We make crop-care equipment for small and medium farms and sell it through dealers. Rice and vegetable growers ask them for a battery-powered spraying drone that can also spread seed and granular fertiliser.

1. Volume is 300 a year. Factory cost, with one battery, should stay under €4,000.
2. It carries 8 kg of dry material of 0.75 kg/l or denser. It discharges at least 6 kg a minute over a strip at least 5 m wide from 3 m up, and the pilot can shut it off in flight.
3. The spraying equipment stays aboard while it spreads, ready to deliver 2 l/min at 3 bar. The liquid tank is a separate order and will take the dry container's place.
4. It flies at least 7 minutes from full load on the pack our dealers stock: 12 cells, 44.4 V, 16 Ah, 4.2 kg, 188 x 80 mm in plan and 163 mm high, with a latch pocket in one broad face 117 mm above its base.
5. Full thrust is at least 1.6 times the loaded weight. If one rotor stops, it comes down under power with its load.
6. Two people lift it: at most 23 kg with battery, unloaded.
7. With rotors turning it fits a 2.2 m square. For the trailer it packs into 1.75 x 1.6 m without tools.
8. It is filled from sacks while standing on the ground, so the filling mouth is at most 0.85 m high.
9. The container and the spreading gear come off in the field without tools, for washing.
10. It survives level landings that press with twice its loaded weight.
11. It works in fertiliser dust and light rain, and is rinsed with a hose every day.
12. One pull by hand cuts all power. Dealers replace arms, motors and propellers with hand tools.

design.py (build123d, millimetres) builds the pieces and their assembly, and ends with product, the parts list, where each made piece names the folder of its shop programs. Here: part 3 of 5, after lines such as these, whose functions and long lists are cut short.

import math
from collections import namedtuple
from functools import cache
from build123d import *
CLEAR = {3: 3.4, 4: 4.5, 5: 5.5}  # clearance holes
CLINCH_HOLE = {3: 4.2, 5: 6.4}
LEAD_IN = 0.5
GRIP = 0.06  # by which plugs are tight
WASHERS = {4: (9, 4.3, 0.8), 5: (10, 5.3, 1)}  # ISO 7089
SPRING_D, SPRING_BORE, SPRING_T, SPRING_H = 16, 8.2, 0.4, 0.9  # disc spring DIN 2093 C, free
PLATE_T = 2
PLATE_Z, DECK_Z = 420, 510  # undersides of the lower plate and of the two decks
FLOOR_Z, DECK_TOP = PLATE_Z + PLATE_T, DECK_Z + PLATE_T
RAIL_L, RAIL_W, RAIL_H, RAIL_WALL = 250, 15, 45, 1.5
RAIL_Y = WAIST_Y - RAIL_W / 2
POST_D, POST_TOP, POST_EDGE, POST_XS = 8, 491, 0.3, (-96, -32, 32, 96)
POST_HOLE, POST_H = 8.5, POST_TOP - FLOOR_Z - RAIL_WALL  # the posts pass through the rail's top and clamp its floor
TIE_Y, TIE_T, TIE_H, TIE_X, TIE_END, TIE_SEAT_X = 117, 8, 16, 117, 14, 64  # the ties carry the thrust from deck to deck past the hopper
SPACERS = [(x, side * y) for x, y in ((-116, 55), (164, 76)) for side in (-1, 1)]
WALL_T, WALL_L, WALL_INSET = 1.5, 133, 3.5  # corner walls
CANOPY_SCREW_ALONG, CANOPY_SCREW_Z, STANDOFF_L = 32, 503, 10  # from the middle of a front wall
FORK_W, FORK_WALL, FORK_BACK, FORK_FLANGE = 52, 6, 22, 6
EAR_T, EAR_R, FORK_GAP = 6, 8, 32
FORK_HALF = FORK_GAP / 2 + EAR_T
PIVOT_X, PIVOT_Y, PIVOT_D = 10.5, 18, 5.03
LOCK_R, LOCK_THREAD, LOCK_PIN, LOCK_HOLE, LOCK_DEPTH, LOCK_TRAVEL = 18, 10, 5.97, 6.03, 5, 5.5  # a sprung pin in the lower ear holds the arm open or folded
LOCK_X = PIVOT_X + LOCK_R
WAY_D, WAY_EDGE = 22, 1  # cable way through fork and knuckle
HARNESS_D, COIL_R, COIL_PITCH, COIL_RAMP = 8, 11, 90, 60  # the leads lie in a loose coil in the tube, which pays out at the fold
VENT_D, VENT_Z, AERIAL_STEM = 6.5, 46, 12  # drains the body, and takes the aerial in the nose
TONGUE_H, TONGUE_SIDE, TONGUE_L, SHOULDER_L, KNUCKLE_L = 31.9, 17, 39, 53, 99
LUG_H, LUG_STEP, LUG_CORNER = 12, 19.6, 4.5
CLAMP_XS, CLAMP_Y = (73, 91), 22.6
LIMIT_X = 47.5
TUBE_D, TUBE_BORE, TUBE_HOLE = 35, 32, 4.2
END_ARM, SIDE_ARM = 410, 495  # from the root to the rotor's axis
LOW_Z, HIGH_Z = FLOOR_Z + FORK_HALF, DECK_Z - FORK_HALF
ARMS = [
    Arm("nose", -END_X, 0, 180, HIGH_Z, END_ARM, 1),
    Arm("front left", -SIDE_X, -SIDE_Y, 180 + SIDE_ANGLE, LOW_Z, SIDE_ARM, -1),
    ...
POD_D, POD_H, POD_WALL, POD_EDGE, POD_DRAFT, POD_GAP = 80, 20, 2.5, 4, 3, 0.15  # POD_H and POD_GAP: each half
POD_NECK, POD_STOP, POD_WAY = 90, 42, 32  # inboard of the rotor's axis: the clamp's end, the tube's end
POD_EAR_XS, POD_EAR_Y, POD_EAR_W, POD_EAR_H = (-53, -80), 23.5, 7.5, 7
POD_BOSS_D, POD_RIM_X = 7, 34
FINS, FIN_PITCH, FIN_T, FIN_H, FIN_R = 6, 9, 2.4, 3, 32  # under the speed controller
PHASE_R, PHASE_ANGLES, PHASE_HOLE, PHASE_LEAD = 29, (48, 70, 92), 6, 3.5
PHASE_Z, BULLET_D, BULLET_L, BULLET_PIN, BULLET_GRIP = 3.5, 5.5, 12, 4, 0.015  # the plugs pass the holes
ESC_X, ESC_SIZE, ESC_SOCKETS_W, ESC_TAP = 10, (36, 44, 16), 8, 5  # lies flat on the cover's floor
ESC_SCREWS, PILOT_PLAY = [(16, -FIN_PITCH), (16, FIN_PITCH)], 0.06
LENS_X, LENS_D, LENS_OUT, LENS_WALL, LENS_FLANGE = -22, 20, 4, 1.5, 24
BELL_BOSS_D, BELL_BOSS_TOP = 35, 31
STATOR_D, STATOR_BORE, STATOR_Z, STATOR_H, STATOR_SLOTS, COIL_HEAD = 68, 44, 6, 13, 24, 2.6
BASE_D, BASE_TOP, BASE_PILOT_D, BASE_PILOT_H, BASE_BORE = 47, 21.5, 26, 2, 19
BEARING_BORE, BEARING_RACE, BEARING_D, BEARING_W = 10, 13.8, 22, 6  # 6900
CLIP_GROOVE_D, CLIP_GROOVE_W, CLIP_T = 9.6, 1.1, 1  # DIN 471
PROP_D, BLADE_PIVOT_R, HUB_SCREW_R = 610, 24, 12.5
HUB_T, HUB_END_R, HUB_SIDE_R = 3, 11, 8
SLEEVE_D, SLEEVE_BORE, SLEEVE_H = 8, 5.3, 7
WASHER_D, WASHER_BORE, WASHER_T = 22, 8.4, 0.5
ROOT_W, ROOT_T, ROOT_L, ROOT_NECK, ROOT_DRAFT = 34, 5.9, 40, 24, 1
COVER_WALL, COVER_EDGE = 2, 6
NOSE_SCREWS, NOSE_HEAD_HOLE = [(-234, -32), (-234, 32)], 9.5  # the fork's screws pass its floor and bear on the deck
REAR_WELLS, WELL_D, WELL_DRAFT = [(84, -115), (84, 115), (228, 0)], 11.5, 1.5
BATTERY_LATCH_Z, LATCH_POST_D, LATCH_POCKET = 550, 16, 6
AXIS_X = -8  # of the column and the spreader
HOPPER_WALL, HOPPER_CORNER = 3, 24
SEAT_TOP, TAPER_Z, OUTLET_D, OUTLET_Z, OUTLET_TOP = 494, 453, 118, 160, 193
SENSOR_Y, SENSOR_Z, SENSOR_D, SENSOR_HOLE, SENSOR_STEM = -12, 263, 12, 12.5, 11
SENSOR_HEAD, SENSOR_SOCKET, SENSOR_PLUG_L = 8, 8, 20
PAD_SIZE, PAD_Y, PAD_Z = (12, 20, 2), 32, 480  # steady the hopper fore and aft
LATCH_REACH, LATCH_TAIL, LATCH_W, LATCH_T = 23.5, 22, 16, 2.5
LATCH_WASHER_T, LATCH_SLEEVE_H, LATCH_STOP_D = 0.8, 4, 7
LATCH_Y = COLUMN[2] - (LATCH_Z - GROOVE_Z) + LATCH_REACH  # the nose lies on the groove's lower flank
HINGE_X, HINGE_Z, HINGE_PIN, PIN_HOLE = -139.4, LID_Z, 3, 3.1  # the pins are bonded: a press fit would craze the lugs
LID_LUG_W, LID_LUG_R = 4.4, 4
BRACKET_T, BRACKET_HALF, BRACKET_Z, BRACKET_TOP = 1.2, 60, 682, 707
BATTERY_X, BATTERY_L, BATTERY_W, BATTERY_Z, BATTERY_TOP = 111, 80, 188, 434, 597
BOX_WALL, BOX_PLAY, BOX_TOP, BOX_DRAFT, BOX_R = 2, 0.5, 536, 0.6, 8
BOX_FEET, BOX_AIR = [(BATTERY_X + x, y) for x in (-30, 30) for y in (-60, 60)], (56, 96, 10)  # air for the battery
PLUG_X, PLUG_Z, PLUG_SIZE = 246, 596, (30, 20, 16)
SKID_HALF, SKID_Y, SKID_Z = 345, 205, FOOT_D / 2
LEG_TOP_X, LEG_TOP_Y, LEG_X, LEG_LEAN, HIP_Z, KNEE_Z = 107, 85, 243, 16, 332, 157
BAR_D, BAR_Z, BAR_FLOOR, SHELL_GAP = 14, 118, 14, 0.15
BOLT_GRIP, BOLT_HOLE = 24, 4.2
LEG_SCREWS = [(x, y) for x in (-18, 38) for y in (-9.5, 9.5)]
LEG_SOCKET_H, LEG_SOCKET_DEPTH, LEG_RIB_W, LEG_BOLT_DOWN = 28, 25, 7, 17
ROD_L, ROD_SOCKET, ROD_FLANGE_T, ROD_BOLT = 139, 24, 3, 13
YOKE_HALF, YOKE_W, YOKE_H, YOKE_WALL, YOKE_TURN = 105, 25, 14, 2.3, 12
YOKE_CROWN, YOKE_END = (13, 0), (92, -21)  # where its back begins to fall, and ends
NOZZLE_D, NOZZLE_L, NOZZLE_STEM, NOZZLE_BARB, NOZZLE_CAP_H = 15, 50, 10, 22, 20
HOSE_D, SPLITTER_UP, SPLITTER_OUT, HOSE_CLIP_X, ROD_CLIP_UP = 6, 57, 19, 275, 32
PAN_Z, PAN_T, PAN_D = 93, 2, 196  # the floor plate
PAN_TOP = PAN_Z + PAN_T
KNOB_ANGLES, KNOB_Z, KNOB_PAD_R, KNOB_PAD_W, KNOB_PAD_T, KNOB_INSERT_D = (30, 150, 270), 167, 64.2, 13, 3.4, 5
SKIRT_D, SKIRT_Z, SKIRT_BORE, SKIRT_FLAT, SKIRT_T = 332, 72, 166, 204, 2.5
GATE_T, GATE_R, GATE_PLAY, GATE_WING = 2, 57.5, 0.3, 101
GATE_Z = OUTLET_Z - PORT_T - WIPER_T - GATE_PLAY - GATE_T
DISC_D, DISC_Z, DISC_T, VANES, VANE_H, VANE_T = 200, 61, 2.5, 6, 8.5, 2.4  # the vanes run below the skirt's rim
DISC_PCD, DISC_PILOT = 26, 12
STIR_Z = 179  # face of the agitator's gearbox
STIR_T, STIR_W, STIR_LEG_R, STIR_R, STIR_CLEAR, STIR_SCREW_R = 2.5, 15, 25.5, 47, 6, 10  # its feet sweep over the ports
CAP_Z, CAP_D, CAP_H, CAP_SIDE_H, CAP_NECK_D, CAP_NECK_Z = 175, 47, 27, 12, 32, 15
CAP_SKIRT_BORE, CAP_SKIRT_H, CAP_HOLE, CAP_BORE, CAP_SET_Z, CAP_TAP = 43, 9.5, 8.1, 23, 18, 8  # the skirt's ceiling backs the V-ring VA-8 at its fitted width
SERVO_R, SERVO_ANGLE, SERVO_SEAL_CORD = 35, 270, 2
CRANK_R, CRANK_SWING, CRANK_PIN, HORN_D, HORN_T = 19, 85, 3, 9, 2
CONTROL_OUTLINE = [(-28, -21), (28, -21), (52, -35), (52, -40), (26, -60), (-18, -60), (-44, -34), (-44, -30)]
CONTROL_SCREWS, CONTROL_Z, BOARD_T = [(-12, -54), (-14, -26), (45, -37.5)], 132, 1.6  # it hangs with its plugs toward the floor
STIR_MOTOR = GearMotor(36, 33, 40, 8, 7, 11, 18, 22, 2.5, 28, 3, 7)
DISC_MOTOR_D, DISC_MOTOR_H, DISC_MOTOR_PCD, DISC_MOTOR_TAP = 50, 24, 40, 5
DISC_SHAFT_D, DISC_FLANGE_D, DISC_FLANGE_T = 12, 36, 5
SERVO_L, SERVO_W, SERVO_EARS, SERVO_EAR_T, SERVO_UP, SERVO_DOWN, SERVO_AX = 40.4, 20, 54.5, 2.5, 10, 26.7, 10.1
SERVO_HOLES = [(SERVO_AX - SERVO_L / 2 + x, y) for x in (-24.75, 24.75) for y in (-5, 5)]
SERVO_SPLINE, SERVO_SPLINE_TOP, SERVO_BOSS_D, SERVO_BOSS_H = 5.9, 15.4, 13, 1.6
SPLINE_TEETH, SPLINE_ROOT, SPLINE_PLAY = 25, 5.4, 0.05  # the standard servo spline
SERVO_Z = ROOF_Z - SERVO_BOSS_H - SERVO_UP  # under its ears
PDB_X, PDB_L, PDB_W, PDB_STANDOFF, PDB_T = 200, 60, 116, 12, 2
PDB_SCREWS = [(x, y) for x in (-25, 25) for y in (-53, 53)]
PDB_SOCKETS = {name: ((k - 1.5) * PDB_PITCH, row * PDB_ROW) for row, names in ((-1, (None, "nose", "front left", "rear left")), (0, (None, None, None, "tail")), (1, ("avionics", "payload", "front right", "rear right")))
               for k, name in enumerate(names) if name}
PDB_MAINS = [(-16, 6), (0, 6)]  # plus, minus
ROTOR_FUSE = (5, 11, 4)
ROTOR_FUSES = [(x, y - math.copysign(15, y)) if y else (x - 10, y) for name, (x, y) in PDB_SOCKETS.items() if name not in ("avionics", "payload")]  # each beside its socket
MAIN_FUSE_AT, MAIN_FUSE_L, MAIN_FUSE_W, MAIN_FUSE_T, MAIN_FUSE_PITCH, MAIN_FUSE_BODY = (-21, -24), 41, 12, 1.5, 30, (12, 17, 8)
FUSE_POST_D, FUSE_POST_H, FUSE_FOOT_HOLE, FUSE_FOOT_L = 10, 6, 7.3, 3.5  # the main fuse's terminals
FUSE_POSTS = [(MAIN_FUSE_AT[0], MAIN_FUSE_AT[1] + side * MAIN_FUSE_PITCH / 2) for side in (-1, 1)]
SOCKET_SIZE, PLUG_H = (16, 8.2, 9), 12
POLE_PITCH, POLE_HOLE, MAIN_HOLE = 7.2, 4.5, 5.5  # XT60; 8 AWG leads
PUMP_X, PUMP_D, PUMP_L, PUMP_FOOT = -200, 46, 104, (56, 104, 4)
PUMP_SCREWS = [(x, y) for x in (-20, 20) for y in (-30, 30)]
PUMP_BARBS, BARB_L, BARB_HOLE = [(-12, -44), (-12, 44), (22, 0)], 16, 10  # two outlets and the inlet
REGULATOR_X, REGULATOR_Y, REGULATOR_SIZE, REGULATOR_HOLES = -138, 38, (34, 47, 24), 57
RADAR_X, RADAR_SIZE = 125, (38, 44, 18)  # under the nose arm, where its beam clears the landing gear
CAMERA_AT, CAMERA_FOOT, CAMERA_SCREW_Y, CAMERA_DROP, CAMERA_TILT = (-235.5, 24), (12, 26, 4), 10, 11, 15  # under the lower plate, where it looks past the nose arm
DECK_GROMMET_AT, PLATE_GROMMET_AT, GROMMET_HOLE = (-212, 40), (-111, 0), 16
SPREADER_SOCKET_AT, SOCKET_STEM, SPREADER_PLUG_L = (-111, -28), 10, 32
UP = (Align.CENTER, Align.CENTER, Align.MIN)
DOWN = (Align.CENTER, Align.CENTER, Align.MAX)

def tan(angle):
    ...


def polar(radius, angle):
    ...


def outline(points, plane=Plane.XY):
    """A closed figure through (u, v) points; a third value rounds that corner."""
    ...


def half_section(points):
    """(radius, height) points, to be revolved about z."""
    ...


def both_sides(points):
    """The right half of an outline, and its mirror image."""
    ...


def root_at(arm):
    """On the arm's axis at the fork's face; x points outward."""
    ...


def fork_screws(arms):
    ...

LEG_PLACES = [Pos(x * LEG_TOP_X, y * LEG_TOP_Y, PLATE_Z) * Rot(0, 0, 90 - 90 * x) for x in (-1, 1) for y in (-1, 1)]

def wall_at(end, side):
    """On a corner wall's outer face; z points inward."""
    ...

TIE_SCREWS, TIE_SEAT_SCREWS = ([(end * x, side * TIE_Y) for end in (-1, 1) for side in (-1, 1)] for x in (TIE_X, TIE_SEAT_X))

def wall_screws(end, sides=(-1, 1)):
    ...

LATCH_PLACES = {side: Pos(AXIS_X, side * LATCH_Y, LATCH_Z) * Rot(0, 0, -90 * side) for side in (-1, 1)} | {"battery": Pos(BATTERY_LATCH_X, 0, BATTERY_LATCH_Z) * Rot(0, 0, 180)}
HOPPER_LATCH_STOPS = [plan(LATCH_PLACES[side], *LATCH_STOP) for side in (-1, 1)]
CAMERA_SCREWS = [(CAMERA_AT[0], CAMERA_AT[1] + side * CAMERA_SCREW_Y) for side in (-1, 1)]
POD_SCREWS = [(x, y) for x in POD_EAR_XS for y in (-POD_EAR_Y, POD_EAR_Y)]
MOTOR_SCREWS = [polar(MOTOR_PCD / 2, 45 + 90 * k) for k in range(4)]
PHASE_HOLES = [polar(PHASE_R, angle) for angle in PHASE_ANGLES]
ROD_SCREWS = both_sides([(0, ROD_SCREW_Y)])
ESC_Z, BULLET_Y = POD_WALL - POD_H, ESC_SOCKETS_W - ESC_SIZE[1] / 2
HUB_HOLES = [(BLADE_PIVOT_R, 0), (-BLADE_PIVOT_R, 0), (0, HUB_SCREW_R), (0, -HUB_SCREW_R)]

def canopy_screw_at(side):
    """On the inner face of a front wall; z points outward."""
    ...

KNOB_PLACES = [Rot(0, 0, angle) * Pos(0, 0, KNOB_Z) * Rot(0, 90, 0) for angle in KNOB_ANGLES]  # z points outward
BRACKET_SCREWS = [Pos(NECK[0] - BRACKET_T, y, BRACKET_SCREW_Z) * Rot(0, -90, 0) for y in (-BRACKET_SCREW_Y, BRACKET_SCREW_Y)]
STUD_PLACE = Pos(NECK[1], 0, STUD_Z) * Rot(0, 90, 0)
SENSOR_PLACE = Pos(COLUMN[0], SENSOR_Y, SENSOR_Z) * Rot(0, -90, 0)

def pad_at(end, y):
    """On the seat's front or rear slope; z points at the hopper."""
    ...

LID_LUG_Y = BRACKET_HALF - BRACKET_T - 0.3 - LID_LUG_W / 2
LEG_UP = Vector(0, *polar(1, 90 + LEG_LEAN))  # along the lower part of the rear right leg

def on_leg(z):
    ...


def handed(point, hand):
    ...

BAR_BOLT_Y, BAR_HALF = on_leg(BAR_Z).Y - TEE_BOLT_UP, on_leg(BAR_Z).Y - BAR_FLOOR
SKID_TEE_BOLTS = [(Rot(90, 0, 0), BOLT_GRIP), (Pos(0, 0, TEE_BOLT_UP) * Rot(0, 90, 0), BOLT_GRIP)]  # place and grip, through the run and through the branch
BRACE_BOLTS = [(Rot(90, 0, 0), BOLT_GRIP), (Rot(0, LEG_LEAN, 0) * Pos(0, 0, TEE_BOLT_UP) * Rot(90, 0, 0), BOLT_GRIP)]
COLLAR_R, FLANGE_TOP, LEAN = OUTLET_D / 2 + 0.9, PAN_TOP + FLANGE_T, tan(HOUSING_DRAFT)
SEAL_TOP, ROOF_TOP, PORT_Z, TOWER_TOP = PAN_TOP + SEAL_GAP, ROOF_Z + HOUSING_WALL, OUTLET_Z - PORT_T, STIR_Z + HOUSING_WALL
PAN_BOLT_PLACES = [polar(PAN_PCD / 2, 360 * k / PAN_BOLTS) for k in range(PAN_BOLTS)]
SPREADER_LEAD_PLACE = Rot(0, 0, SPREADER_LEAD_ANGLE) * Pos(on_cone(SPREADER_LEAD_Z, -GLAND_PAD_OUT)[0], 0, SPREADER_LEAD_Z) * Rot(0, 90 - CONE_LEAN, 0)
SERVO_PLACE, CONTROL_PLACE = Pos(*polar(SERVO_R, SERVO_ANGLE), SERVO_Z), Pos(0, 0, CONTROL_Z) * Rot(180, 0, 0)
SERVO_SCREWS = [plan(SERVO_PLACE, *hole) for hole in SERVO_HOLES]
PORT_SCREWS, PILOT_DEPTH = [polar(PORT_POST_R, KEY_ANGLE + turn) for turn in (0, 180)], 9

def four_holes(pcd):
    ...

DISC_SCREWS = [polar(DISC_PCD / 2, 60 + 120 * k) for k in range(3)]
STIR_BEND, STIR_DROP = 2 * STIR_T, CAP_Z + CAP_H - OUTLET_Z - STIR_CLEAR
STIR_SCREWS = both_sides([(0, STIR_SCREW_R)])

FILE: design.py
def make_agitator():
    """A hat-shaped strip; z = 0 is the top of its cap."""
    r, t, bend = STIR_LEG_R, STIR_T, STIR_BEND
    right = [(r, 0, bend), (r, -STIR_DROP, bend + t), (STIR_R, -STIR_DROP), (STIR_R, t - STIR_DROP), (r + t, t - STIR_DROP, bend), (r + t, t, bend + t)]
    with BuildPart() as agitator:
        extrude(outline([*right, *[(-p[0], *p[1:]) for p in reversed(right)]], Plane.YZ), amount=STIR_W / 2, both=True)
        with Locations(*STIR_SCREWS):
            Hole(CLEAR[4] / 2)
    return agitator.part


CAP_OUTSIDE = [(CAP_D / 2, 0), (CAP_D / 2, CAP_SIDE_H), (CAP_NECK_D / 2, CAP_NECK_Z), (CAP_NECK_D / 2, CAP_H - LEAD_IN), (CAP_NECK_D / 2 - LEAD_IN, CAP_H)]
CAP_INSIDE = [(CAP_SKIRT_BORE / 2 + LEAD_IN, 0), (CAP_SKIRT_BORE / 2, LEAD_IN), (CAP_SKIRT_BORE / 2, CAP_SKIRT_H)]


def make_agitator_cap():
    """Its skirt hangs over the tower, and keeps the granules off the shaft's seal."""
    with BuildPart() as cap:
        revolve(half_section([*CAP_OUTSIDE, (0, CAP_H), (0, CAP_SKIRT_H), *reversed(CAP_INSIDE)]), Axis.Z)
        Cylinder(CAP_HOLE / 2, CAP_BORE, align=UP, mode=Mode.SUBTRACT)
        with Locations(Pos(0, 0, CAP_SET_Z) * Rot(0, 90, 0)):
            Cylinder(2.5, CAP_D, align=UP, mode=Mode.SUBTRACT)  # M5
        with Locations(*[(x, y, CAP_H) for x, y in STIR_SCREWS]):
            Cylinder(2, CAP_TAP, align=DOWN, mode=Mode.SUBTRACT)  # M4
            Cylinder(1.65, CAP_TAP + 2, align=DOWN, mode=Mode.SUBTRACT)
    return cap.part


def make_control_board():
    with BuildPart() as board:
        with BuildSketch():
            add(outline(CONTROL_OUTLINE))
            with Locations(*CONTROL_SCREWS):
                Circle(1.6, mode=Mode.SUBTRACT)
        extrude(amount=BOARD_T)
    return board.part


def make_distribution_board():
    with BuildPart() as board:
        with BuildSketch():
            Rectangle(PDB_L, PDB_W)
            with Locations(*PDB_SCREWS):
                Circle(1.6, mode=Mode.SUBTRACT)
            with Locations(*PDB_SOCKETS.values()), GridLocations(0, POLE_PITCH, 1, 2):
                Circle(POLE_HOLE / 2, mode=Mode.SUBTRACT)
            with Locations(*PDB_MAINS):
                Circle(MAIN_HOLE / 2, mode=Mode.SUBTRACT)
            with Locations(*FUSE_POSTS):
                Circle(FUSE_FOOT_HOLE / 2, mode=Mode.SUBTRACT)
        extrude(amount=PDB_T)
    return board.part


# ---------------------------------------------------------------- bought units


def make_gear_motor(motor):
    """Planetary gearbox and can; the face lies on z = 0."""
    end = -motor.gear - motor.can
    with BuildPart() as unit:
        Cylinder(motor.d / 2, motor.gear, align=DOWN)
        chamfer(unit.edges().filter_by(GeomType.CIRCLE), 0.4)
        with Locations((0, 0, end)):
            Cylinder(motor.d / 2 - 0.1, motor.can, align=UP)
            Cylinder(motor.d * 0.16, 2, align=DOWN)  # rear bearing
            with GridLocations(motor.d * 2 / 3, 0, 2, 1):
                Box(0.5, motor.d * 0.09, 6, align=DOWN)  # terminals
        Cylinder(motor.boss / 2, motor.boss_h, align=UP)
        with Locations(*four_holes(motor.pcd)):
            Cylinder(motor.screw / 2, motor.deep, align=DOWN, mode=Mode.SUBTRACT)
        Cylinder(motor.shaft / 2 + 0.1, 2 * motor.deep, mode=Mode.SUBTRACT)
    return unit.part


def make_gear_motor_shaft(motor):
    with BuildPart() as shaft:
        with Locations((0, 0, motor.out)):
            Cylinder(motor.shaft / 2, motor.out + motor.deep, align=DOWN)
        chamfer(shaft.edges().group_by(Axis.Z)[-1], 0.4)
        with Locations((motor.flat, 0, motor.out)):
            Box(motor.shaft, motor.shaft, motor.cut, align=DOWN, mode=Mode.SUBTRACT)
    return shaft.part


def make_disc_motor():
    """Sealed flat motor with its driver inside; its back lies on z = 0."""
    with BuildPart() as motor:
        Cylinder(DISC_MOTOR_D / 2, DISC_MOTOR_H, align=DOWN)
        chamfer(motor.edges().group_by(Axis.Z)[0], 1.5)
        with Locations(*four_holes(DISC_MOTOR_PCD)):
            Cylinder(1.5, DISC_MOTOR_TAP, align=DOWN, mode=Mode.SUBTRACT)  # M3
        with Locations((0, 0, -DISC_MOTOR_H)):
            Cylinder(DISC_SHAFT_D / 2 + 0.1, DISC_MOTOR_H / 2, align=UP, mode=Mode.SUBTRACT)
    return motor.part


def make_disc_motor_shaft():
    """With the flange and pilot for the disc; z = 0 is the flange's face."""
    with BuildPart() as shaft:
        Cylinder(DISC_FLANGE_D / 2, DISC_FLANGE_T, align=UP)
        Cylinder(DISC_SHAFT_D / 2, PAN_Z - DISC_MOTOR_H / 2 - DISC_Z - DISC_T, align=UP)
        Cylinder(DISC_PILOT / 2, DISC_T, align=DOWN)
        with Locations(*DISC_SCREWS):
            Hole(1.5)  # M3
    return shaft.part


def make_servo_case():
    with BuildPart() as case:
        with BuildSketch(Plane.XY.offset(-SERVO_DOWN)):
            with Locations((SERVO_AX - SERVO_L / 2, 0)):
                RectangleRounded(SERVO_L, SERVO_W, 1)
        extrude(amount=SERVO_UP + SERVO_DOWN)
        with BuildSketch():
            with Locations((SERVO_AX - SERVO_L / 2, 0)):
                RectangleRounded(SERVO_EARS, SERVO_W, 1.6)
            with Locations(*SERVO_HOLES):
                Circle(2.2, mode=Mode.SUBTRACT)
        extrude(amount=SERVO_EAR_T)
        with Locations((0, 0, SERVO_UP)):
            Cylinder(SERVO_BOSS_D / 2, SERVO_BOSS_H, align=UP)
            Cylinder(SERVO_SPLINE / 2 + 0.2, 2, align=UP, mode=Mode.SUBTRACT)
    return case.part


def servo_spline(play=0):
    corners = [polar(((SERVO_SPLINE, SPLINE_ROOT)[k % 2] + play) / 2, 180 * k / SPLINE_TEETH) for k in range(2 * SPLINE_TEETH)]
    return outline(corners, Plane.XY.offset(SERVO_SPLINE_TOP))


def make_servo_output():
    with BuildPart() as output:
        with Locations((0, 0, SERVO_UP)):
            Cylinder(SERVO_SPLINE / 2, SERVO_BOSS_H, align=UP)
        extrude(servo_spline(), amount=SERVO_UP + SERVO_BOSS_H - SERVO_SPLINE_TOP)
        with Locations((0, 0, SERVO_SPLINE_TOP)):
            Cylinder(1.5, 5, align=DOWN, mode=Mode.SUBTRACT)  # M3
    return output.part


HORN_TOP = SERVO_SPLINE_TOP + 1.6


def make_servo_horn():
    """Hub, arm and steel pin; it slides onto the spline, and the screw holds it."""
    with BuildPart() as horn:
        with Locations((0, 0, HORN_TOP)):
            Cylinder(HORN_D / 2, HORN_TOP - SERVO_UP - SERVO_BOSS_H - 0.5, align=DOWN)
        with BuildSketch(Plane.XY.offset(HORN_TOP)):
            with Locations((CRANK_R / 2, 0)):
                SlotCenterToCenter(CRANK_R, 2 * CRANK_PIN)
        extrude(amount=-HORN_T)
        with Locations((CRANK_R, 0, HORN_TOP)):
            Cylinder(CRANK_PIN / 2, GATE_Z + GATE_T - GATE_PLAY - SERVO_Z - HORN_TOP, align=UP)
        extrude(servo_spline(SPLINE_PLAY), amount=-SERVO_SPLINE_TOP, mode=Mode.SUBTRACT)
        Hole(CLEAR[3] / 2 - 0.1)
    return horn.part


def make_lock_body():
    """Short index plunger; its hexagon seats on z = 0."""
    with BuildPart() as body:
        with BuildSketch():
            RegularPolygon(6, 6, major_radius=False)
        extrude(amount=4)
        Cylinder(LOCK_THREAD / 2, EAR_T - 0.2, align=DOWN)
        Cylinder(LOCK_THREAD / 2, 15, align=UP)
        Hole(LOCK_HOLE / 2)
    return body.part


def make_lock_pin():
    """The plunger's pin and knob, drawn home."""
    r, tip = LOCK_PIN / 2, -EAR_T - LOCK_DEPTH
    with BuildPart() as pin:
        revolve(half_section([(0, tip), (r - LEAD_IN, tip), (r, tip + LEAD_IN), (r, 15), (5.2, 15), (5.2, 5), (6.5, 5), (6.5, 12), (10.5, 15), (10.5, 21, 2), (0, 21)]), Axis.Z)
    return pin.part


def make_battery():
    """Smart pack with a seam round its case, and a pocket for the turn button."""
    with BuildPart() as battery:
        with BuildSketch(Plane.XY.offset(BATTERY_Z)):
            with Locations((BATTERY_X, 0)):
                RectangleRounded(BATTERY_L, BATTERY_W, BOX_R)
        extrude(amount=BATTERY_TOP - BATTERY_Z)
        chamfer(battery.edges().group_by(Axis.Z)[-1], 5)
        with BuildSketch(Plane.XY.offset(BATTERY_LATCH_Z - 0.8)):
            with Locations((BATTERY_X, 0)):
                Rectangle(2 * BATTERY_L, 2 * BATTERY_W)
                RectangleRounded(BATTERY_L - 6, BATTERY_W - 6, BOX_R - 3, mode=Mode.SUBTRACT)
            with Locations((BATTERY_X + BATTERY_L / 2, 0)):
                Rectangle(2 * LATCH_POCKET, 50)
        extrude(amount=LATCH_T + 1.6, mode=Mode.SUBTRACT)
    return battery.part


PACK_BACK, OUTLET_AT = BATTERY_X + BATTERY_L / 2, (-58, 574)
SLEEVE_PATH = [(PACK_BACK, *OUTLET_AT), (PACK_BACK + 34, *OUTLET_AT), (PLUG_X, OUTLET_AT[0], PLUG_Z), (PLUG_X, -PLUG_SIZE[1], PLUG_Z)]


def make_battery_head():
    """The pack's handle, and the sleeve of its leads with half of the anti-spark plug."""
    back, (y, z) = PACK_BACK, OUTLET_AT
    with BuildPart() as head:
        with BuildLine() as bow:
            FilletPolyline(*[(BATTERY_X + 14, across, BATTERY_TOP + up) for across, up in ((-75, 0), (-75, 11), (75, 11), (75, 0))], radius=7)
        with BuildSketch(Plane((BATTERY_X + 14, -75, BATTERY_TOP))):
            RectangleRounded(26, 5, 2)
        sweep(path=bow.wire())
        extrude(outline([(BATTERY_X + 10, BATTERY_TOP), (back - 5, BATTERY_TOP), (back, BATTERY_TOP - 5), (back, z - 12), (back + 8, z - 10), (back + 8, z + 10), (back + 2, z + 12), (back + 2, BATTERY_TOP - 4),
                         (back - 4, BATTERY_TOP + 2), (BATTERY_X + 10, BATTERY_TOP + 2)], Plane.XZ.offset(-y + 4)), amount=14, both=True)
        with BuildLine() as lead:
            FilletPolyline(*SLEEVE_PATH, radius=22)
        for radius, mode in ((8, Mode.ADD), (6.8, Mode.SUBTRACT)):
            with BuildSketch(Plane(SLEEVE_PATH[0], z_dir=(1, 0, 0))):
                Circle(radius)
            sweep(path=lead.wire(), mode=mode)
        with Locations((PLUG_X, -PLUG_SIZE[1] / 2, PLUG_Z)):
            Box(PLUG_SIZE[0], PLUG_SIZE[1], PLUG_SIZE[2] + 2)
        with Locations((PLUG_X, 0, PLUG_Z)):
            Box(PLUG_SIZE[0] - 6, 20, PLUG_SIZE[2] - 6, mode=Mode.SUBTRACT)
    return head.part


def make_main_plug():
    """The aircraft's half of the anti-spark plug, with its dust cap on a lanyard."""
    with BuildPart() as plug:
        Box(*PLUG_SIZE, align=(Align.CENTER, Align.MIN, Align.CENTER))
        Box(PLUG_SIZE[0] - 6 + GRIP, 20, PLUG_SIZE[2] - 6 + GRIP)
        with BuildLine() as line:
            FilletPolyline((14, 10, 0), (20, 10, 0), (22, 10, -32), (31, 10, -32), (37, 10, -20), radius=3)
        with BuildSketch(Plane((14, 10, 0), z_dir=(1, 0, 0))):
            Circle(1)
        sweep(path=line.wire())
        with Locations(Pos(43, 10, -12) * Rot(0, 25, 0)):
            Box(13, 18, 26)
    return plug.part


def make_arm_socket():
    """XT60 with two signal pins; the cut corners key it."""
    x, y = SOCKET_SIZE[0] / 2, SOCKET_SIZE[1] / 2
    with BuildPart() as socket:
        extrude(outline(both_sides([(-x, y), (x - 2.5, y), (x, y - 2.5)])), amount=SOCKET_SIZE[2])
        with Locations((0, 0, 2)):
            Box(2 * x - 5, 2 * y - 2, SOCKET_SIZE[2], align=UP, mode=Mode.SUBTRACT)
        with GridLocations(POLE_PITCH, 0, 2, 1):
            Cylinder(POLE_HOLE / 2 - 0.15, PDB_T + 1.5, align=DOWN)
    return socket.part


def make_arm_plug():
    x, y = SOCKET_SIZE[0] / 2, SOCKET_SIZE[1] / 2
    with BuildPart() as plug:
        extrude(outline(both_sides([(-x, y), (x - 2.5, y), (x, y - 2.5)])), amount=PLUG_H)
        Box(2 * x - 5 + GRIP, 2 * y - 2 + GRIP, SOCKET_SIZE[2] - 2.5, align=DOWN)
    return plug.part


def make_rotor_fuse():
    with BuildPart() as fuse:
        Box(*ROTOR_FUSE, align=UP)
    return fuse.part


def make_main_fuse():
    """Strip fuse; its blades lie on z = 0."""
    with BuildPart() as fuse:
        with BuildSketch():
            RectangleRounded(MAIN_FUSE_W, MAIN_FUSE_L, 3)
        extrude(amount=MAIN_FUSE_T)
        with Locations((0, 0, MAIN_FUSE_T / 2)):
            Box(*MAIN_FUSE_BODY)
        with GridLocations(0, MAIN_FUSE_PITCH, 1, 2):
            Hole(CLEAR[5] / 2)
    return fuse.part


def make_fuse_terminal():
    """Stands on the board, with its foot soldered in."""
    with BuildPart() as terminal:
        Cylinder(FUSE_POST_D / 2, FUSE_POST_H, align=UP)
        Cylinder(FUSE_FOOT_HOLE / 2 - 0.15, FUSE_FOOT_L, align=DOWN)
        Hole(2.5)  # M5
    return terminal.part


def make_pump():
    """Brushless diaphragm pump with a head at each end; its barbs point down through the foot."""
    with BuildPart() as pump:
        Box(*PUMP_FOOT, align=UP)
        with Locations(Pos(0, 0, PUMP_D / 2 + 3) * Rot(90, 0, 0)):
            Cylinder(PUMP_D / 2 - 2, PUMP_L - 4)
        with Locations((0, 0, PUMP_FOOT[2])), GridLocations(0, PUMP_L - 16, 1, 2):
            Box(PUMP_D, 16, PUMP_D, align=UP)
        with Locations(*PUMP_BARBS):
            Cylinder(HOSE_D / 2, BARB_L, align=DOWN)
        with Locations(*PUMP_SCREWS):
            Cylinder(2, PUMP_FOOT[2] + 3, align=UP, mode=Mode.SUBTRACT)  # M4
    return pump.part


def make_regulator():
    with BuildPart() as regulator:
        Box(*REGULATOR_SIZE, align=UP)
        Box(10, REGULATOR_HOLES + 8, 4, align=UP)
        with Locations((0, 0, REGULATOR_SIZE[2])), GridLocations(5, 0, 6, 1):
            Box(2.5, REGULATOR_SIZE[1], 5, align=DOWN, mode=Mode.SUBTRACT)  # fins
        with GridLocations(0, REGULATOR_HOLES, 1, 2):
            Hole(1.5)  # M3
    return regulator.part


def make_module(length, width, height, sockets):
    """A cased electronic unit with a row of sockets in its -x end."""
    with BuildPart() as module:
        with BuildSketch():
            RectangleRounded(length, width, 4)
        extrude(amount=height)
        chamfer(module.edges().group_by(Axis.Z)[-1], 1.5)
        with Locations((-length / 2, 0, height / 2)), GridLocations(0, (width - 8) / sockets, 1, sockets):
            Box(3, (width - 8) / sockets - 2, 4, mode=Mode.SUBTRACT)
    return module.part


def make_gnss():
    with BuildPart() as gnss:
        revolve(half_section([(0, 0), (13, 0), (13, 3), (4, 3), (4, 18), (21, 18), (21, 31, 6), (0, 31)]), Axis.Z)
    return gnss.part


def make_camera():
    """Hangs from its foot, and looks ahead and a little down."""
    with BuildPart() as camera:
        Box(*CAMERA_FOOT, align=DOWN)
        with Locations(Pos(0, 0, -CAMERA_DROP) * Rot(0, -90 - CAMERA_TILT, 0)):
            Box(16, 14, 12)
            Cylinder(5, 13, align=UP)
        with GridLocations(0, 2 * CAMERA_SCREW_Y, 1, 2):
            Hole(1.5)  # M3
    return camera.part


def make_radar():
    """Hangs under an arm tube, which lies along x."""
    with BuildPart() as radar:
        with Locations(Pos(0, 0, -TUBE_D / 2 - 0.5) * Rot(180, 0, 0)):
            add(make_module(*RADAR_SIZE, 1))
        Cylinder(TUBE_D / 2 + 1.5, RADAR_SIZE[0] / 2, rotation=(0, 90, 0))
        Cylinder(TUBE_D / 2, RADAR_SIZE[0], rotation=(0, 90, 0), mode=Mode.SUBTRACT)
    return radar.part


def make_aerial():
    """Elbow whip on a bulkhead socket: the socket along z, the whip toward x."""
    with BuildPart() as aerial:
        Cylinder(3, AERIAL_STEM, align=DOWN)  # M6
        Cylinder(4.5, 23, align=UP)
        with Locations(Pos(0, 0, 18) * Rot(0, 90, 0)):
            Cone(4.3, 2.5, 84, align=UP)
    return aerial.part


def make_spreader_socket():
    """M12 x 1 on both sides of its flange: up through the panel, and down for the plug's ring."""
    with BuildPart() as socket:
        Cylinder(6, SOCKET_STEM, align=UP)
        Cylinder(8, 2, align=DOWN)
        Cylinder(6, 8, align=DOWN)
    return socket.part


def make_spreader_plug():
    with BuildPart() as plug:
        revolve(half_section([(6, -2), (7.5, -2), (7.5, -11), (5.8, -11), (5.8, -SPREADER_PLUG_L, 1.5), (0, -SPREADER_PLUG_L), (0, -9), (6, -9)]), Axis.Z)
    return plug.part


def make_level_sensor():
    with BuildPart() as sensor:
        Cylinder(SENSOR_D / 2, SENSOR_STEM, align=DOWN)  # M12 x 1
        Cylinder(SENSOR_D / 2 + 2, SENSOR_HEAD, align=UP)
        with Locations((0, 0, SENSOR_HEAD)):
            Cylinder(SENSOR_SOCKET / 2, SENSOR_HEAD - 2, align=DOWN, mode=Mode.SUBTRACT)
    return sensor.part


def make_sensor_plug():
    with BuildPart() as plug:
        Cone(5.5, 3.5, SENSOR_PLUG_L, align=UP)
        Cylinder((SENSOR_SOCKET + GRIP) / 2, SENSOR_HEAD - 2.5, align=DOWN)
    return plug.part


# ---------------------------------------------------------------- standard parts

CAP_HEADS = {3: (5.5, 3, 2.5), 4: (7, 4, 3), 5: (8.5, 5, 4)}  # diameter, height, key
BUTTON_HEADS = {3: (5.7, 1.65, 2), 4: (7.6, 2.2, 2.5), 5: (9.5, 2.75, 3)}
NUTS = {4: (7, 3.2, 5), 5: (8, 4.7, 6.2), 6: (10, 3.2, 3.2), 10: (16, 5, 5), 12: (18, 6, 6), 25: (32, 6, 6)}  # across flats, height of the hexagon, whole height
GLANDS = {12: (15, 5, 21, 11), 25: (30, 7, 30, 10)}  # across flats, height of the hexagon, whole height, thread
CLINCH_BODIES = {3: (6.3, 1.5), 5: (8.7, 2)}


def socket_screw(d, length, head, top, key):
    with BuildPart() as screw:
        revolve(half_section([(0, -length), (0.39 * d, -length), (d / 2, 0.12 * d - length), (d / 2, 0), *head, (0, top)]), Axis.Z)
        with BuildSketch(Plane.XY.offset(top)):
            RegularPolygon(key / 2, 6, major_radius=False)
        extrude(amount=-0.35 * d, mode=Mode.SUBTRACT)
    return screw.part


@cache
def make_cap_screw(d, length):
    wide, high, key = CAP_HEADS[d]
    return socket_screw(d, length, [(wide / 2, 0), (wide / 2, 0.9 * high), (0.45 * wide, high)], high, key)

@cache
def make_button_screw(d, length):
    wide, high, key = BUTTON_HEADS[d]
    return socket_screw(d, length, [(wide / 2, 0), (wide / 2, 0.15 * high), (0.4 * wide, 0.62 * high), (0.21 * wide, high)], high, key)


def make_set_screw(d, length):
    return socket_screw(d, length, [], 0, d / 2)


@cache
def make_tapping_screw(length):
    with BuildPart() as screw:
        revolve(half_section([(0, -length), (0.3, -length), (1.45, 2.3 - length), (1.45, 0), (2.75, 0), (2.75, 1.4), (1.8, 2.4), (0, 2.4)]), Axis.Z)
        with Locations((0, 0, 2.4)), PolarLocations(0, 2, angular_range=180):
            Box(2.8, 0.7, 1.3, align=DOWN, mode=Mode.SUBTRACT)
    return screw.part


def make_thumb_screw(d, length, wide, high, neck=0, neck_h=0):
    with BuildPart() as screw:
        with BuildSketch(Plane.XY.offset(neck_h)):
            Circle(wide / 2)
            with PolarLocations(wide / 2, 20):
                Rectangle(0.8, 0.8, rotation=45, mode=Mode.SUBTRACT)  # the knurl
        extrude(amount=high)
        revolve(half_section([(0, -length), (0.39 * d, -length), (d / 2, 0.12 * d - length), (d / 2, 0), (0, 0)]), Axis.Z)
        if neck:
            Cylinder(neck / 2, neck_h, align=UP)
    return screw.part


@cache
def make_nut(d):
    flats, high, whole = NUTS[d]
    with BuildPart() as nut:
        with BuildSketch():
            RegularPolygon(flats / 2, 6, major_radius=False)
        extrude(amount=high)
        Cylinder(0.47 * flats, whole, align=UP)
        Hole(d / 2)
    return nut.part


@cache
def make_ring(outside, bore, height, align=UP):
    """Washer, sleeve, insert, standoff or bearing ring."""
    with BuildPart() as ring:
        Cylinder(outside / 2, height, align=align)
        Hole(bore / 2)
    return ring.part


def make_clinch_nut(d):
    with BuildPart() as nut:
        Cylinder(CLINCH_BODIES[d][0] / 2, CLINCH_BODIES[d][1], align=UP)
        Cylinder(CLINCH_HOLE[d] / 2, 0.9, align=DOWN)
        Hole(d / 2)
    return nut.part


def make_hexagon_standoff():
    with BuildPart() as standoff:
        with BuildSketch():
            RegularPolygon(2.75, 6, major_radius=False)
        extrude(amount=PDB_STANDOFF)
        Hole(1.5)
    return standoff.part


def make_circlip():
    r = CLIP_GROOVE_D / 2
    with BuildPart() as clip:
        with BuildSketch():
            with Locations((0, 0.35)):
                Circle(r + 1.45)
            with Locations((0, -r - 1.2)):
                Rectangle(8.4, 3.6)
            Circle(r, mode=Mode.SUBTRACT)
            Rectangle(2.4, 2 * r, align=(Align.CENTER, Align.MAX), mode=Mode.SUBTRACT)
            with Locations((-2.7, -r - 1.3), (2.7, -r - 1.3)):
                Circle(0.75, mode=Mode.SUBTRACT)
        extrude(amount=CLIP_T)
    return clip.part


@cache
def make_grommet(hole, bore, panel, lip):
    r = hole / 2
    with BuildPart() as grommet:
        revolve(half_section([(bore / 2, lip), (r + lip, lip, 0.8), (r + lip, 0), (r, 0), (r, -panel), (r + lip, -panel), (r + lip, -panel - lip, 0.8), (bore / 2, -panel - lip)]), Axis.Z)
    return grommet.part


def make_cable_bush():
    """Rubber, slit to go round the leads; it grips them, and its flange takes the pull of the fold."""
    r, bore = WAY_D / 2 + 0.15, HARNESS_D / 2 - 0.1
    with BuildPart() as bush:
        revolve(half_section([(bore, 3), (r + 2.5, 3, 1), (r + 2.5, 0), (r, 0), (r, -FORK_WALL), (bore, -FORK_WALL, 2.5)]), Axis.Z)
    return bush.part


def make_gland(d, bore, ways):
    """Its seal has a hole at each of the ways."""
    flats, hexagon, high, stem = GLANDS[d]
    with BuildPart() as gland:
        with BuildSketch():
            RegularPolygon(flats / 2, 6, major_radius=False)
        extrude(amount=hexagon)
        revolve(half_section([(0, -stem), (d / 2, -stem), (d / 2, hexagon + 1), (flats / 2, hexagon + 1), (flats / 2, high, flats / 4), (0, high)]), Axis.Z)
        with Locations(*ways):
            Hole(bore / 2)
    return gland.part


@cache
def make_disc_spring():
    """Drawn free, with its inner edge on z = 0."""
    with BuildPart() as spring:
        revolve(half_section([(SPRING_BORE / 2, 0), (SPRING_BORE / 2, -SPRING_T), (SPRING_D / 2, -SPRING_H), (SPRING_D / 2, SPRING_T - SPRING_H)]), Axis.Z)
    return spring.part


def make_o_ring(bore, cord):
    with BuildPart() as ring:
        Torus((bore + cord) / 2, cord / 2)
    return ring.part


def make_seat_pad():
    with BuildPart() as pad:
        Box(*PAD_SIZE, align=UP)
    return pad.part


def make_dowel():
    with BuildPart() as dowel:
        Cylinder(HINGE_PIN / 2, 8, align=UP)
        chamfer(dowel.edges().filter_by(GeomType.CIRCLE), 0.3)
    return dowel.part


def make_v_ring():
    """VA-8, 3.7 wide when free; its lip is bent back against the gearbox's face."""
    r = STIR_MOTOR.shaft / 2 - 0.15  # stretched onto the shaft
    with BuildPart() as ring:
        revolve(half_section([(r, 0), (r + 2, 0), (r + 2, 1.9), (r + 0.8, 2.3), (r + 2.6, 3.3), (r + 1.8, 3.3), (r, 2.4)]), Axis.Z)
    return ring.part


# ---------------------------------------------------------------- where each copy stands

PLACES = {}  # piece: [(the sub-assembly that it belongs to, place), ...]
FLIP, TO_X = Rot(180, 0, 0), Rot(0, 90, 0)
Z, X, Y = Vector(0, 0, 1), Vector(1, 0, 0), Vector(0, 1, 0)


def stand(piece, owner, *places):
    PLACES.setdefault(piece, []).extend((owner, place) for place in places)


def on(points, z, base=Location(), turn=Location()):
    return [base * Pos(x, y, z) * turn for x, y in points]


def of(owner, *pieces):
    """The names of the copies of these pieces in a sub-assembly; None takes them all."""
    return [f"{piece}-{k + 1}" for piece in pieces for k, (whose, _) in enumerate(PLACES[piece]) if owner in (None, whose)]


def placed(piece, shape):
    return [place * shape for _, place in PLACES[piece]]


def way(place, along=Z):
    """A direction of a place, in the product's frame."""
    return (place * Pos(along)).position - place.position


def cross_bolt(owner, place, grip=BOLT_GRIP):
    stand("Tube bolt", owner, place * Pos(0, 0, grip / 2))
    stand("Lock nut M4", owner, place * Pos(0, 0, -grip / 2) * FLIP)


def fork_at(arm):
    return root_at(arm) * (FLIP if arm.z == HIGH_Z else Location())


def lock_at(arm):
    """Under the fork's lower ear; z points down."""
    return root_at(arm) * Pos(LOCK_X, PIVOT_Y, -FORK_HALF) * FLIP


def pod_at(arm):
    return root_at(arm) * Pos(arm.length, 0, 0)


def rotor_at(arm):
    """On the pod's top, with the blades fore and aft."""
    return Pos(pod_at(arm).position + Z * POD_H)


def yoke_at(arm):
    """Its x runs outboard along the bar, its y across it."""
    return Pos(pod_at(arm).position - Z * (ROD_TOP + ROD_L)) * Rot(0, 0, math.copysign(90 - YOKE_TURN, arm.y))


def splitter_at(arm):
    return yoke_at(arm) * Pos(0, 0, SPLITTER_UP) * Rot(0, 0, -math.copysign(90, arm.y))


def button_seat(owner):
    """On the face that a turn button is screwed to; z points at the screw's head."""
    return LATCH_PLACES[owner] * (Pos(0, 0, -LATCH_WASHER_T) if owner == "battery" else Pos(0, 0, LATCH_T + LATCH_WASHER_T) * FLIP)


LOW_ARMS = [arm for arm in ARMS if arm.z == LOW_Z]
ROD_TOP = POD_H + FIN_H + ROD_FLANGE_T  # below the arm's axis
POSTS = [(x, y) for x in POST_XS for y in (-RAIL_Y, RAIL_Y)]
OUTER_POSTS, INNER_POSTS = POSTS[:2] + POSTS[-2:], POSTS[2:-2]
PDB_PLACE = Pos(PDB_X, 0, FLOOR_Z + PDB_STANDOFF)
SPREADER = Pos(AXIS_X, 0, 0)
BLADE_Z = BELL_BOSS_TOP + HUB_T + WASHER_T + ROOT_T / 2

stand("Frame screw", "under forks", *on(fork_screws(ARMS) + SPACERS, PLATE_Z, turn=FLIP))
stand("Frame screw", "on decks", *on(fork_screws(ARMS) + SPACERS + TIE_SCREWS, DECK_TOP))
stand("Frame screw", "legs", *[at for leg in LEG_PLACES for at in on(LEG_SCREWS, PLATE_T, leg)])
stand("Frame screw", "pump", *on(PUMP_SCREWS, PLATE_Z, Pos(PUMP_X, 0), FLIP))
stand("Seat screw", "seat", *on(INNER_POSTS, SEAT_TOP))
stand("Seat screw", "ties", *on(TIE_SEAT_SCREWS, SEAT_TOP))
stand("Small screw", "nose", *on(NOSE_SCREWS, DECK_TOP + COVER_WALL))
stand("Small screw", "camera", *on(CAMERA_SCREWS, FLOOR_Z))
stand("Clinch nut M3", "front deck", *on(NOSE_SCREWS, DECK_Z, turn=FLIP))
stand("Seat pad", "seat", *[pad_at(end, side * PAD_Y) for end in (-1, 1) for side in (-1, 1)])
stand("Spacer", "frame", *on(SPACERS, FLOOR_Z))
stand("Side rail", "frame", *on([(0, -RAIL_Y), (0, RAIL_Y)], FLOOR_Z + RAIL_H / 2))
stand("Post", "frame", *on(POSTS, POST_TOP - POST_H))
stand("Deck tie", "frame", *on([(0, y + TIE_T / 2) for y in (-TIE_Y, TIE_Y)], POST_TOP, turn=Rot(90, 0, 0)))
stand("Rail bolt", "frame", *on(POSTS, PLATE_Z, turn=FLIP))
stand("Deck sleeve", "frame", *on(OUTER_POSTS, SEAT_TOP))
stand("Deck knob", "frame", *on(OUTER_POSTS[:2], DECK_TOP))
stand("Deck bolt", "frame", *on(OUTER_POSTS[2:], DECK_TOP))
stand("Leg bracket", "frame", *LEG_PLACES)
for side in (-1, 1):
    for piece, end in (("Front wall", -1), ("Rear wall", 1)):
        wall, screws = (end, side), wall_screws(end, [side])
        stand(piece, wall, wall_at(end, side))
        stand("Clinch nut M3", (wall, "foot"), *on(screws, FLOOR_Z + WALL_T))
        stand("Clinch nut M3", (wall, "top"), *on(screws, DECK_Z - WALL_T, turn=FLIP))
        stand("Small screw", "under walls", *on(screws, PLATE_Z, turn=FLIP))
        stand("Small screw", "on walls", *on(screws, DECK_TOP))
    stand("Wall standoff", side, canopy_screw_at(side))
    stand("Canopy screw", side, canopy_screw_at(side) * Pos(0, 0, STANDOFF_L + COVER_WALL + 0.08))
    stand("Regulator", "front deck", Pos(REGULATOR_X, side * REGULATOR_Y, DECK_Z) * FLIP)
    stand("Small screw", "front deck", *on([(REGULATOR_X, side * REGULATOR_Y + y) for y in (-REGULATOR_HOLES / 2, REGULATOR_HOLES / 2)], DECK_TOP))
    stand("Clinch nut M5", "plate", Pos(AXIS_X, side * LATCH_Y, FLOOR_Z))
    stand("Lid pin", side, Pos(HINGE_X, side * (LID_LUG_Y - LID_LUG_W / 2), HINGE_Z) * Rot(-90 * side, 0, 0))
for owner, place in LATCH_PLACES.items():
    sleeve_end = button_seat(owner) * Pos(0, 0, LATCH_SLEEVE_H)
    stand("Turn button", owner, place)
    stand("Button washer", owner, button_seat(owner))
    stand("Button sleeve", owner, button_seat(owner))
    stand("Disc spring", owner, sleeve_end)
    stand("Washer M5", owner, sleeve_end)
    stand("Button screw", owner, sleeve_end * Pos(0, 0, WASHERS[5][2]))
stand("Button stop", "plate", *on(HOPPER_LATCH_STOPS, PLATE_Z, turn=FLIP))
stand("Lock nut M4", "plate", *on(HOPPER_LATCH_STOPS, FLOOR_Z))
stand("Grommet", "front deck", *on(both_sides([DECK_GROMMET_AT]), DECK_TOP))
stand("Grommet", "plate", Pos(*PLATE_GROMMET_AT, FLOOR_Z))
stand("Clinch nut M3", "rear deck", *on(REAR_WELLS, DECK_Z, turn=FLIP))
stand("Small screw", "rear cover", *on(REAR_WELLS, DECK_TOP + COVER_WALL))
stand("Board standoff", "frame", *on(PDB_SCREWS, -PDB_STANDOFF, PDB_PLACE))
stand("Small screw", "under board", *on(PDB_SCREWS, -PDB_STANDOFF - PLATE_T, PDB_PLACE, FLIP))
stand("Small screw", "on board", *on(PDB_SCREWS, PDB_T, PDB_PLACE))
stand("Power socket", "board", *on(PDB_SOCKETS.values(), PDB_T, PDB_PLACE, Rot(0, 0, 90)))
stand("Power plug", "board", *on(PDB_SOCKETS.values(), PDB_T + SOCKET_SIZE[2], PDB_PLACE, Rot(0, 0, 90)))
stand("Rotor fuse", "board", *on(ROTOR_FUSES, PDB_T, PDB_PLACE))
stand("Fuse terminal", "board", *on(FUSE_POSTS, PDB_T, PDB_PLACE))
stand("Fuse screw", "board", *on(FUSE_POSTS, PDB_T + FUSE_POST_H + MAIN_FUSE_T, PDB_PLACE))
stand("Box screw", "frame", *on(BOX_FEET, PLATE_Z, turn=FLIP))
stand("Bracket screw", "hopper", *BRACKET_SCREWS)
stand("Washer M4", "hopper", *[place * Pos(0, 0, -BRACKET_T - HOPPER_WALL) * FLIP for place in BRACKET_SCREWS])
stand("Lock nut M4", "hopper", *[place * Pos(0, 0, -BRACKET_T - HOPPER_WALL - WASHERS[4][2]) * FLIP for place in BRACKET_SCREWS])
stand("Washer M5", "hopper", STUD_PLACE * Pos(0, 0, -HOPPER_WALL) * FLIP)
stand("Lock nut M5", "hopper", STUD_PLACE * Pos(0, 0, -HOPPER_WALL - WASHERS[5][2]) * FLIP)
stand("Panel nut", "sensor", SENSOR_PLACE * Pos(0, 0, -HOPPER_WALL) * FLIP)
stand("Panel nut", "socket", Pos(*SPREADER_SOCKET_AT, FLOOR_Z))

for arm in ARMS:
    name, root, fork, pod, rotor = arm.name, root_at(arm), fork_at(arm), pod_at(arm), rotor_at(arm)
    motor = pod * Pos(0, 0, POD_H)
    stand("Fork", name, fork)
    stand("Cable bush", name, root * Pos(-FORK_WALL, 0, 0) * Rot(0, -90, 0))
    under_head, under_nut = (fork * Pos(PIVOT_X, PIVOT_Y if arm in LOW_ARMS else -PIVOT_Y) * turn * Pos(0, 0, FORK_HALF) for turn in (FLIP, Location()))
    stand("Washer M5", name, under_head, under_nut)
    stand("Pivot bolt", name, under_head * Pos(0, 0, WASHERS[5][2]))
    stand("Lock nut M5", name, under_nut * Pos(0, 0, WASHERS[5][2]))
    stand("Lock body", name, lock_at(arm))
    stand("Lock pin", name, lock_at(arm))
    stand("Knuckle", name, root)
    stand("Clamp screw", name, *on([(x, -CLAMP_Y) for x in CLAMP_XS], LUG_H / 2, root))
    stand("Limit screw", name, root * Pos(LIMIT_X, FORK_W / 2 - 0.2, 0) * Rot(-90, 0, 0))
    stand("Short arm tube" if arm.length == END_ARM else "Long arm tube", name, root)
    stand("Pod saddle", name, pod)
    stand("Pod cover", name, pod * FLIP)
    stand("Pod screw", name, *on(POD_SCREWS, -POD_EAR_H, pod, FLIP))
    stand("Pod rim screw", name, pod * Pos(POD_RIM_X, 0, -POD_H) * FLIP)
    stand("Red lens" if arm.x < 0 else "Green lens", name, pod * Pos(LENS_X, 0, ESC_Z) * FLIP)
    stand("Speed controller", name, pod)
    stand("Controller screw", name, *on(ESC_SCREWS, -POD_H, pod, FLIP))
    stand("Phase grommet", name, *on(PHASE_HOLES, POD_H, pod))
    stand("Phase plug", name, *on([(x, BULLET_Y) for x, _ in PHASE_HOLES], PHASE_Z, pod, Rot(-90, 0, 0)))
    stand("Motor screw", name, *on(MOTOR_SCREWS, -POD_WALL, motor, FLIP))
    stand("Motor base", name, motor)
    stand("Stator", name, motor)
    for piece in ("Bearing outer ring", "Bearing inner ring"):
        stand(piece, name, motor * Pos(0, 0, -BASE_PILOT_H), motor * Pos(0, 0, BASE_TOP - BEARING_W))
    for piece in ("Motor bell", "Magnet ring", "Motor shaft"):
        stand(piece, name, rotor)
    stand("Preload washer", name, rotor * Pos(0, 0, BASE_TOP))
    stand("Circlip", name, rotor * Pos(0, 0, -BASE_PILOT_H - CLIP_T))
    stand("Hub plate", name, rotor * Pos(0, 0, BELL_BOSS_TOP), rotor * Pos(0, 0, BELL_BOSS_TOP + HUB_T + SLEEVE_H))
    stand("Hub sleeve", name, *on(HUB_HOLES, BELL_BOSS_TOP + HUB_T, rotor))
    stand("Hub bolt", name, *on(HUB_HOLES, BELL_BOSS_TOP + 2 * HUB_T + SLEEVE_H, rotor))
    stand("Blade nut", name, *on(HUB_HOLES[:2], BELL_BOSS_TOP, rotor, FLIP))
    stand("Blade washer", name, *on(HUB_HOLES[:2], BELL_BOSS_TOP + HUB_T, rotor))
    stand("Disc spring", name, *on(HUB_HOLES[:2], BELL_BOSS_TOP + HUB_T + SLEEVE_H, rotor))
    for piece in ("Left blade" if arm.spin > 0 else "Right blade", "Blade bush"):
        stand(piece, name, *[rotor * Rot(0, 0, angle) * Pos(BLADE_PIVOT_R, 0, BLADE_Z) for angle in (0, 180)])
stand("Radar", "nose", root_at(ARMS[0]) * Pos(RADAR_X, 0, 0))

for arm in LOW_ARMS:
    name, mount, yoke = arm.name, pod_at(arm) * Pos(0, 0, -ROD_TOP) * FLIP, yoke_at(arm)
    stand("Rod mount", name, mount)
    stand("Rod screw", name, *on(ROD_SCREWS, 0, mount))
    stand("Spray rod", name, pod_at(arm) * Pos(0, 0, -ROD_TOP - ROD_L))
    stand("Yoke", name, yoke)
    cross_bolt((name, "mount"), mount * Pos(0, 0, ROD_BOLT) * TO_X, BOLT_GRIP - 0.6)
    cross_bolt((name, "yoke"), yoke * Pos(0, 0, ROD_BOLT) * Rot(90, 0, 0), BOLT_GRIP - 0.6)
    for end in (-1, 1):
        nozzle = yoke * Pos(end * YOKE_HALF, 0, YOKE_END[1] - YOKE_WALL) * Rot(0, 0, math.copysign(90, arm.y) * end - 90)
        stand("Nozzle body", name, nozzle)
        stand("Nozzle nut", name, nozzle * Pos(0, 0, YOKE_WALL))
        stand("Nozzle cap", name, nozzle * Pos(0, 0, -NOZZLE_L) * Rot(0, 0, 90))
    stand("Hose tee", name, splitter_at(arm))
    stand("Rod clip", name, splitter_at(arm) * Pos(0, 0, ROD_CLIP_UP) * Rot(0, -90, 0))
    stand("Hose clip", name, root_at(arm) * Pos(HOSE_CLIP_X, 0, 0))

LEGS = [(end, side) for side in (-1, 1) for end in (-1, 1)]


def leg_up(side):
    return handed(LEG_UP, side)


def leg_point(leg, z):
    point = on_leg(z)
    return Vector(leg[0] * point.X, leg[1] * point.Y, z)


for leg in LEGS:
    end, side = leg
    stand("Right leg" if end == side else "Left leg", leg, Rot(0, 0, 90 - 90 * end))
    skid_tee = Plane(leg_point(leg, SKID_Z), x_dir=X * side, z_dir=leg_up(side)).location
    brace_tee = Plane(leg_point(leg, BAR_Z), x_dir=leg_up(side), z_dir=leg_up(side).cross(X) * -side).location
    stand("Skid tee", leg, skid_tee)
    stand("Left brace shell", leg, brace_tee)
    stand("Right brace shell", leg, brace_tee)
    stand("Foot", leg, Pos(end * SKID_HALF, side * SKID_Y, SKID_Z) * Rot(0, 90 * end, 0))
    for label, (place, grip) in zip(("skid", "ankle"), SKID_TEE_BOLTS):
        cross_bolt((leg, label), skid_tee * place, grip)
    for label, (place, grip) in zip(("brace", "bar"), BRACE_BOLTS):
        cross_bolt((leg, label), brace_tee * place, grip)
    cross_bolt((leg, "top"), Pos(end * LEG_TOP_X, side * LEG_TOP_Y, PLATE_Z - LEG_BOLT_DOWN) * Rot(-90 * side, 0, 0))
for side in (-1, 1):
    stand("Skid", side, Pos(0, side * SKID_Y, SKID_Z) * Rot(0, 0, 90 - 90 * side))
    stand("Cross bar", side, Pos(side * LEG_X, -BAR_HALF, BAR_Z) * Rot(-90, 0, 0))

STIR_MOTOR_PLACE, GLAND_PLACE = SPREADER * Pos(0, 0, STIR_Z), SPREADER * SPREADER_LEAD_PLACE
CRANK_PLACE = SPREADER * SERVO_PLACE * Rot(0, 0, SERVO_ANGLE + CRANK_SWING)
for k, place in enumerate(KNOB_PLACES):
    stand("Collar insert", k, SPREADER * place * Pos(0, 0, KNOB_PAD_R))
    stand("Collar screw", k, SPREADER * place * Pos(0, 0, KNOB_PAD_R + 0.1))
stand("Skirt bolt", "spreader", *on(PAN_BOLT_PLACES, PAN_Z - SKIRT_T, SPREADER, FLIP))
stand("Lock nut M4", "spreader", *on(PAN_BOLT_PLACES, FLANGE_TOP, SPREADER))
stand("Disc motor screw", "spreader", *on(four_holes(DISC_MOTOR_PCD), PAN_TOP, SPREADER))
stand("Agitator motor screw", "spreader", *on(four_holes(STIR_MOTOR.pcd), TOWER_TOP, SPREADER))
stand("Agitator screw", "spreader", *on(STIR_SCREWS, CAP_Z + CAP_H + STIR_T, SPREADER))
stand("Housing screw", "ports", *on(PORT_SCREWS, OUTLET_Z, SPREADER))
stand("Housing screw", "servo", *on(SERVO_SCREWS, SERVO_Z, SPREADER, FLIP))
stand("Housing screw", "board", *on(CONTROL_SCREWS, BOARD_T, SPREADER * CONTROL_PLACE))
stand("Disc screw", "spreader", *on(DISC_SCREWS, DISC_Z, SPREADER, FLIP))


def cable(d, finish, *corners):
    """Straights and bends of 3.6 diameters' radius through (body, x, y, z) corners."""
    points = [Vector(*corner[1:]) for corner in corners]
    ways = [(b - a).normalized() for a, b in zip(points, points[1:])]
    through = [(corners[0][0], points[0], ways[0])]
    for corner, point, before, after in zip(corners[1:], points[1:], ways, ways[1:]):
        reach = 3.6 * d * tan(before.get_angle(after) / 2)
        through += [(corner[0], point - before * reach, before), (corner[0], point + after * reach, after)] if reach > 0.5 else [(corner[0], point, after)]
    through.append((corners[-1][0], points[-1], ways[-1]))
    return {"d": d, "finish": finish, "through": [[body, list(point), list(along)] for body, point, along in through]}


def at(body, place, x=0, y=0, z=0):
    return (body, *(place * Pos(x, y, z)).position)


def fixed(*points):
    return [("frame", *point) for point in points]


SERVO_LEAD = [(-1, "brown plastic"), (0, "red plastic"), (1, "orange plastic")]
PLUG_MID, LANE_Y = FLOOR_Z + PDB_STANDOFF + PDB_T + SOCKET_SIZE[2] + PLUG_H / 2, 109  # the leads pass the hopper and the battery inside the rails


def to_plug(name, z):
    """From the lane beside the battery to a plug on the distribution board."""
    x, y = PDB_SOCKETS[name]
    side = math.copysign(1, y)
    return fixed((172, side * LANE_Y, z), (PDB_X + x, side * 66, PLUG_MID), (PDB_X + x, y + side * SOCKET_SIZE[0] / 2, PLUG_MID))


def coil(arm):
    """The loose turns of the leads in an arm's tube, from the pod inward."""
    start, end = SHOULDER_L, arm.length - POD_STOP

    def point(x):
        swell = math.sin(math.pi / 2 * min(1, (x - start) / COIL_RAMP, (end - x) / COIL_RAMP)) ** 2
        return (root_at(arm) * Pos(x, *polar(COIL_R * swell, 360 * x / COIL_PITCH))).position

    steps = round(5 * (end - start) / COIL_PITCH)
    return [[f"{arm.name} arm", list(point(x)), list((point(x - 0.1) - point(x + 0.1)).normalized())] for x in (end - k * (end - start) / steps for k in range(steps + 1))]


def harness(arm):
    """Two 12 AWG leads and the CAN pair in braid. The bush in the fork grips them, so the fold draws on the coil and not on the plug."""
    body, root, side = arm.name + " arm", root_at(arm), math.copysign(1, arm.y)
    if arm.name == "tail":
        x = PDB_X + PDB_SOCKETS["tail"][0]
        rest = fixed((x, 0, HIGH_Z), (x, 0, PLUG_MID + PLUG_H / 2))
    elif arm.name == "nose":
        rest = fixed((-215, 0, HIGH_Z), (-170, -88, 484), (-100, -LANE_Y, 462), (60, -LANE_Y, 452)) + to_plug(arm.name, 452)
    elif arm.x < 0:
        rest = [at("frame", root, -62), *fixed((-60, side * 96, 436), (40, side * LANE_Y, 436))] + to_plug(arm.name, 440)
    else:
        rest = [at("frame", root, -56), *fixed((186, side * 102, 474))] + to_plug(arm.name, 0)[1:]
    lead = cable(HARNESS_D, "black plastic", at(body, root, TONGUE_L / 2), at("frame", root, -FORK_WALL / 2), *rest)
    controller = [body, list((pod_at(arm) * Pos(ESC_X - ESC_SIZE[0] / 2, 0, ESC_Z / 3)).position), list(-way(root, X))]
    return {**lead, "through": [controller, *coil(arm), *lead["through"]]}


def phase_leads(arm):
    body, pod = arm.name + " arm", pod_at(arm)
    return [cable(PHASE_LEAD, finish, at(body, pod, x, y, POD_H + STATOR_Z - COIL_HEAD), at(body, pod, x, y, PHASE_Z), at(body, pod, x, BULLET_Y + BULLET_L, PHASE_Z))
            for (x, y), finish in zip(PHASE_HOLES, ("blue plastic", "yellow plastic", "orange plastic"))]
